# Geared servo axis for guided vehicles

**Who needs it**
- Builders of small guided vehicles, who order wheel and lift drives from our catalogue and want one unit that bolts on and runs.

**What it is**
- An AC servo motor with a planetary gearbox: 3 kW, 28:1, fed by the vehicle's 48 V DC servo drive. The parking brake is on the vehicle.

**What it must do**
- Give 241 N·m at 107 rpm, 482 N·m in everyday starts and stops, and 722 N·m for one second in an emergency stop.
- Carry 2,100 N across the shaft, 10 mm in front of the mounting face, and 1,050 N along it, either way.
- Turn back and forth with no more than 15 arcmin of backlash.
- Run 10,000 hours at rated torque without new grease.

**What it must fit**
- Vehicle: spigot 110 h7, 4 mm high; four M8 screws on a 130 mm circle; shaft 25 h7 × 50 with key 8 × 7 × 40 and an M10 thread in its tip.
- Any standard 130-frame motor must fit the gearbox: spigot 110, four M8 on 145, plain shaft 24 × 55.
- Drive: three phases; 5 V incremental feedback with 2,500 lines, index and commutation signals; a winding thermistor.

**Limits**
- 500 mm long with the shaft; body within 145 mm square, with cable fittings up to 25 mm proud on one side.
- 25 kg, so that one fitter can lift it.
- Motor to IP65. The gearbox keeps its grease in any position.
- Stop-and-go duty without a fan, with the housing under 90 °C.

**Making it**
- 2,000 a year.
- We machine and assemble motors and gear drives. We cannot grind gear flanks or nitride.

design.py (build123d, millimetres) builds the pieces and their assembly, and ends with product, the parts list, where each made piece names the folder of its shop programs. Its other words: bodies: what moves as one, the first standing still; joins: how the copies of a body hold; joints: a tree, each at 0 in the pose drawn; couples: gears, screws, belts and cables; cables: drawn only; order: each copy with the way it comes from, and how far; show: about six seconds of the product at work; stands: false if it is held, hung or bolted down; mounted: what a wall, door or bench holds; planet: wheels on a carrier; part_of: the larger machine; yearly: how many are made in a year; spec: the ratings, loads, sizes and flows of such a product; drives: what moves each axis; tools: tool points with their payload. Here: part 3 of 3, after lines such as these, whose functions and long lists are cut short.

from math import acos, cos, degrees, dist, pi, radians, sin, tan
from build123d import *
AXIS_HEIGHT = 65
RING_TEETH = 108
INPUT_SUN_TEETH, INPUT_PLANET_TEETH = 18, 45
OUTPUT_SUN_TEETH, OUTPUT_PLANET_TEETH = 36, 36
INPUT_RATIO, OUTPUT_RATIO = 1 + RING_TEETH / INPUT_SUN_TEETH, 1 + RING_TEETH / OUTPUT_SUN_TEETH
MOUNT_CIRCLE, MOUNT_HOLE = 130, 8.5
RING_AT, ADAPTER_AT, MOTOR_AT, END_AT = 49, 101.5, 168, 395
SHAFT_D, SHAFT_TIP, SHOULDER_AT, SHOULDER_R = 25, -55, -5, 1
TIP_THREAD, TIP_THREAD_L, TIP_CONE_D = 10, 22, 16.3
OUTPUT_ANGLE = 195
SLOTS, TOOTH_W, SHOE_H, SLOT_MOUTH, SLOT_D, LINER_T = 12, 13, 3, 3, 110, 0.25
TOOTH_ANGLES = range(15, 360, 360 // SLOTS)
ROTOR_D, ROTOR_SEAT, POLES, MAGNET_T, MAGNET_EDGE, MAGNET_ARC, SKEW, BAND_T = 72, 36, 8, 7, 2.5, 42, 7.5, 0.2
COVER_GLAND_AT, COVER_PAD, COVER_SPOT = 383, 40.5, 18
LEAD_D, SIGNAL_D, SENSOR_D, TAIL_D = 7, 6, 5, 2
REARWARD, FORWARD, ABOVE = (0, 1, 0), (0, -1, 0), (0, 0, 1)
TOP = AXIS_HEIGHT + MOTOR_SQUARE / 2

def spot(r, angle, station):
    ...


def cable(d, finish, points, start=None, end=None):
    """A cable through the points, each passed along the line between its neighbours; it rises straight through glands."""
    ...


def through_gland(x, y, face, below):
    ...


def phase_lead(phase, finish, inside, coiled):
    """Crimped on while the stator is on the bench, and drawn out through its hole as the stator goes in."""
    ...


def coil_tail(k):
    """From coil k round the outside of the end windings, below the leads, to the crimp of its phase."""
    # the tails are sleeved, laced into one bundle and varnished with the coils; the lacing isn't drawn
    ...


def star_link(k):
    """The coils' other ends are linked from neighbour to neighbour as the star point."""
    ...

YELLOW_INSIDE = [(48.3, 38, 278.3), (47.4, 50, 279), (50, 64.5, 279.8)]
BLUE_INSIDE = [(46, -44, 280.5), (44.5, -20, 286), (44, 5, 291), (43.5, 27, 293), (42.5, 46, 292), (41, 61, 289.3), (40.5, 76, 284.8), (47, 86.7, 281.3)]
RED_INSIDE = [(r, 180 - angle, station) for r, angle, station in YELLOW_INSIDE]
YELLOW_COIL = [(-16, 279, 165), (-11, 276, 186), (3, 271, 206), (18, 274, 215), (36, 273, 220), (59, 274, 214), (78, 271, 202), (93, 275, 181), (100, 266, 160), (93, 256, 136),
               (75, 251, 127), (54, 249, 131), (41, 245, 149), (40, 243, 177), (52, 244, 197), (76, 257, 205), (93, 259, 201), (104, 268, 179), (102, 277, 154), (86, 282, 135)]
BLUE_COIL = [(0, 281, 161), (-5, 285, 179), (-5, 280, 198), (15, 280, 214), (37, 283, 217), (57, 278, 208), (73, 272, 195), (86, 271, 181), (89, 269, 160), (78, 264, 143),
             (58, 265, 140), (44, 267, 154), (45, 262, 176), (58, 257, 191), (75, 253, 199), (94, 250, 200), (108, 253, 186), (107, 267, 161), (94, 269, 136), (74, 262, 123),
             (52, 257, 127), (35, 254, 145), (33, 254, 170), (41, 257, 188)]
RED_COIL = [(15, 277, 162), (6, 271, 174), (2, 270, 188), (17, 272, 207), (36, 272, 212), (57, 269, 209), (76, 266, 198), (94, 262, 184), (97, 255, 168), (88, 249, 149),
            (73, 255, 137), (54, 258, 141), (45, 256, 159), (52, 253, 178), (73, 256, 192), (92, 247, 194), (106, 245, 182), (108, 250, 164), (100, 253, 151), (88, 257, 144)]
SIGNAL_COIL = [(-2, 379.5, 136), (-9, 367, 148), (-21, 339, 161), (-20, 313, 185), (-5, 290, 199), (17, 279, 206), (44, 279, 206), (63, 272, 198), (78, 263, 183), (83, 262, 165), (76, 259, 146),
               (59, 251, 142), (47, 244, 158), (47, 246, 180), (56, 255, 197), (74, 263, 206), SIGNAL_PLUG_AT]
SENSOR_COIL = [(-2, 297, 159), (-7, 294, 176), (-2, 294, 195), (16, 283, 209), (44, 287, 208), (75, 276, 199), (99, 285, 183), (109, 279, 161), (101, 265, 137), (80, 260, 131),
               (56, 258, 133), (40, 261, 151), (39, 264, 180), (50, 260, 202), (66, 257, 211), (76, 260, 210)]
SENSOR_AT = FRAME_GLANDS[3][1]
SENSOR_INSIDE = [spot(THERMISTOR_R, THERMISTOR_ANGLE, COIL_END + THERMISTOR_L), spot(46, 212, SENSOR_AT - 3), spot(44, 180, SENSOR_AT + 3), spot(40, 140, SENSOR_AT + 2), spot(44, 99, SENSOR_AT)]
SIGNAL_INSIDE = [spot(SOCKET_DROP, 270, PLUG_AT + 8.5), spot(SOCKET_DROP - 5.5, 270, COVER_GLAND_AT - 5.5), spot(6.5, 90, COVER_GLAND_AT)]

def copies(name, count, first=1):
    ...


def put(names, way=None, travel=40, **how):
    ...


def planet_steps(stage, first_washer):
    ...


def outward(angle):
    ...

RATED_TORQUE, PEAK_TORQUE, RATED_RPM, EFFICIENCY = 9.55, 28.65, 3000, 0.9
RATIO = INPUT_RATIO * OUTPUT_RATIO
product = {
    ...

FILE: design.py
    "couples": [
        *[{"follows": f"output planet {k}", "drive": "output", "ratio": -RING_TEETH / OUTPUT_PLANET_TEETH, "between": [f"Output planet-{k}", "Ring gear-1"], "planet": True} for k in (1, 2, 3)],
        {"follows": "first carrier", "drive": "output", "ratio": OUTPUT_RATIO, "between": ["Output sun-1", "Output planet-1"], "planet": True},
        *[{"follows": f"input planet {k}", "drive": "first carrier", "ratio": -RING_TEETH / INPUT_PLANET_TEETH, "between": [f"Input planet-{k}", "Ring gear-1"], "planet": True} for k in (1, 2, 3)],
        {"follows": "rotor", "drive": "first carrier", "ratio": INPUT_RATIO, "between": ["Input sun-1", "Input planet-1"], "planet": True},
    ],
    # The peak is the motor's for one second, through the ratio, as in an emergency stop: 670 MPa on the key and 690 in the shaft's end, which both yield near 900.
    # As with all gearboxes of this frame, everyday starts and stops keep to twice the rated torque, and the duty is cyclic, so that the housing stays under 90 C.
    "drives": [{"joint": "output", "by": ["Stator core-1", "Rotor core-1"], "rated": round(RATED_TORQUE * RATIO * EFFICIENCY), "peak": round(PEAK_TORQUE * RATIO * EFFICIENCY),
                "speed": round(RATED_RPM * 6 / RATIO), "brake": False}],
    "tools": [{"on": "Output shaft-1", "at": list(spot(0, 0, -10)), "payload_kg": 214}],

    # Rails. Both come from the vehicle's servo drive, which also holds the fuse, the contactor and the stop circuit.
    #   Three phases from 48 V DC, 72 A rated (the winding takes 216 A for one second): yellow U, blue V, red W -> glands -> crimps -> four coils each -> star links.
    #   5 V, 0.25 A: signal plug -> signal cable -> board plug -> encoder board.
    # Encoder: A, B, Z and U, V, W as RS-422 pairs, back through the signal cable to the drive's feedback input.
    # Thermistor: two cores in the sensor lead, through the fourth gland to the drive's PTC input. There is no brake and no fan.
    "cables": [
        phase_lead(0, "#d9b70e rubber", YELLOW_INSIDE, YELLOW_COIL), phase_lead(1, "#4468a8 rubber", BLUE_INSIDE, BLUE_COIL), phase_lead(2, "#b3201c rubber", RED_INSIDE, RED_COIL),
        cable(SIGNAL_D, "black rubber", SIGNAL_INSIDE + through_gland(0, COVER_GLAND_AT, AXIS_HEIGHT + COVER_PAD, AXIS_HEIGHT + 19) + SIGNAL_COIL, REARWARD),
        cable(SENSOR_D, "black rubber", SENSOR_INSIDE + through_gland(0, SENSOR_AT, TOP, TOP - 9) + SENSOR_COIL, REARWARD),
        *[coil_tail(k) for k in range(SLOTS)], *[star_link(k) for k in range(SLOTS) if TOOTH_ANGLES[k] + 180 / SLOTS != 90],
    ],
    "order": [
        {"group": "stator", "steps": [
            # the chain lies open until its coils are wound; it is drawn rolled up throughout
            put("Stator core-1"), put(copies("Slot liner", 2 * SLOTS), REARWARD, 80), put(copies("End insulator", SLOTS), FORWARD), put(copies("End insulator", SLOTS, SLOTS + 1), REARWARD),
            put(copies("Coil", SLOTS), in_place="wound"), put("Thermistor-1", REARWARD), put(copies("Phase crimp", 3), REARWARD)]},
        {"group": "rotor", "steps": [
            put("Rotor shaft-1"), put("Balance ring-1", REARWARD, 160), put("Rotor core-1", REARWARD, 160),
            *[put(f"Magnet-{row * POLES + k + 1}", outward(k * 360 / POLES + row * SKEW), 15) for row in (0, 1) for k in range(POLES)],
            put("Balance ring-2", REARWARD, 90), put("Magnet band-1", in_place="wound"),
            put("Bearing cap-1", FORWARD, 80), put(["Front bearing inner-1", "Front bearing outer-1"], FORWARD, 80), put(["Rear bearing inner-1", "Rear bearing outer-1"], REARWARD),
            put("Front shield-1", FORWARD, 80), put(copies("Cap screw washer", 4), FORWARD, 60), put(copies("Cap screw", 4), FORWARD, 80),
            put("Lip seal-1", FORWARD, 60), put("Front O-ring-1", REARWARD, 170)]},
        {"group": "rear end", "steps": [put("Rear shield-1"), put("Wave washer-1", FORWARD), put("Rear O-ring-1", FORWARD), put("Cover O-ring-1", REARWARD)]},
        {"group": "cover", "steps": [put("Encoder cover-1"), put("Signal gland-1", ABOVE)]},
        {"group": "motor", "steps": [
            put("Frame-1"), put("Frame dowel-1", FORWARD), put("Frame dowel-2", REARWARD), put("@stator", FORWARD, 110),
            put([*copies("Phase gland", 3), "Sensor gland-1"], ABOVE), put("@rotor", FORWARD, 175), put("@rear end", REARWARD, 45), put(copies("Tie screw", 4), FORWARD, 160),
            put("Magnet holder-1", REARWARD), put("Encoder magnet-1", REARWARD), put("Encoder board-1", REARWARD), put("Board socket-1", REARWARD),
            put(copies("Board screw", 4), REARWARD), put("Board plug-1", REARWARD), put("@cover", REARWARD), put(copies("Cover screw", 4), REARWARD, 70), put("Label-1", ABOVE)]},
        {"group": "output stage", "steps": [put("Output shaft-1"), *planet_steps("Output", 1), put("Carrier plate-1", REARWARD), put(copies("Post screw", 6), REARWARD)]},
        {"group": "input stage", "steps": [
            put("First carrier-1"), put("Output sun-1", FORWARD), *planet_steps("Input", 7), put("First carrier plate-1", REARWARD),
            put(copies("Post screw", 3, 7), REARWARD), put("Stage washer-1", FORWARD)]},
        {"group": "hub", "steps": [put("Input hub-1"), put("Sealing disc-1", REARWARD, 55), put("Input sun-1", FORWARD)]},
        {"group": "collar", "steps": [put("Clamp collar-1"), put("Clamp screw-1", ABOVE)]},
        {"group": "input end", "steps": [
            put("Motor adapter-1"), put(["Input bearing inner-1", "Input bearing outer-1"], REARWARD, 65), put("Adapter circlip-1", REARWARD, 50), put("@hub", FORWARD, 65),
            put("Hub circlip-1", REARWARD, 50), put("@collar", REARWARD), put("Collar snap ring-1", REARWARD), put("Adapter washer-1", FORWARD)]},
        {"group": "ring", "steps": [put("Ring gear-1"), put(copies("Body dowel", 2), FORWARD), put(copies("Body dowel", 2, 3), REARWARD)]},
        put("Output housing-1"), put("Housing circlip-1", REARWARD), put("Outer spacer-1", REARWARD), put(["Carrier bearing outer-1", "Carrier bearing inner-1"], REARWARD),
        put("@output stage", REARWARD, 115), put("Inner spacer-1", FORWARD, 90), put(["Output bearing outer-1", "Output bearing inner-1", *copies("Output bearing seal", 2)], FORWARD, 75),
        put("Snap ring-1", FORWARD, 60), put("@ring", REARWARD), put("@input stage", REARWARD, 60),
        put("@input end", REARWARD), put(copies("Body screw", 8), REARWARD, 135), put("@motor", REARWARD, 60), put(copies("Motor screw", 4), REARWARD, 175),
        # the clamp screw goes in slack with its collar and is tightened here, through the access hole
        put("Access plug-1", ABOVE), put("Key-1", outward(OUTPUT_ANGLE), 15),
        put("Signal plug-1", ABOVE), put(["Arch tie-1", "Upper coil tie-1", "Lower coil tie-1"], in_place="tied"),
    ],
    "show": [{"move": {"output": 360}, "seconds": 2.5}, {"move": {"output": 270}, "seconds": 1}, {"move": {"output": 180}, "seconds": 1}, {"move": {"output": 0}, "seconds": 1.5}],
    "stands": False,
    "mounted": ["Output housing-1"],
    "part_of": "drive axis of a guided vehicle",
    "spec": {
        "grams": 20000, "size": [None, END_AT - SHAFT_TIP, None], "volts": 48, "watts": 3000,
        "mates": [["Output housing-1", f"PCD {MOUNT_CIRCLE}"], ["Output shaft-1", f"M{TIP_THREAD}"]],
        "loads": [{"joint": "output", "newton_metres": 241}, {"on": "Output shaft-1", "newtons": 2100, "way": [0, 0, -1], "at": list(spot(0, 0, -10))},
                  {"on": "Output shaft-1", "newtons": 1050, "way": list(REARWARD), "at": list(spot(0, 0, SHAFT_TIP))}],
    },
}
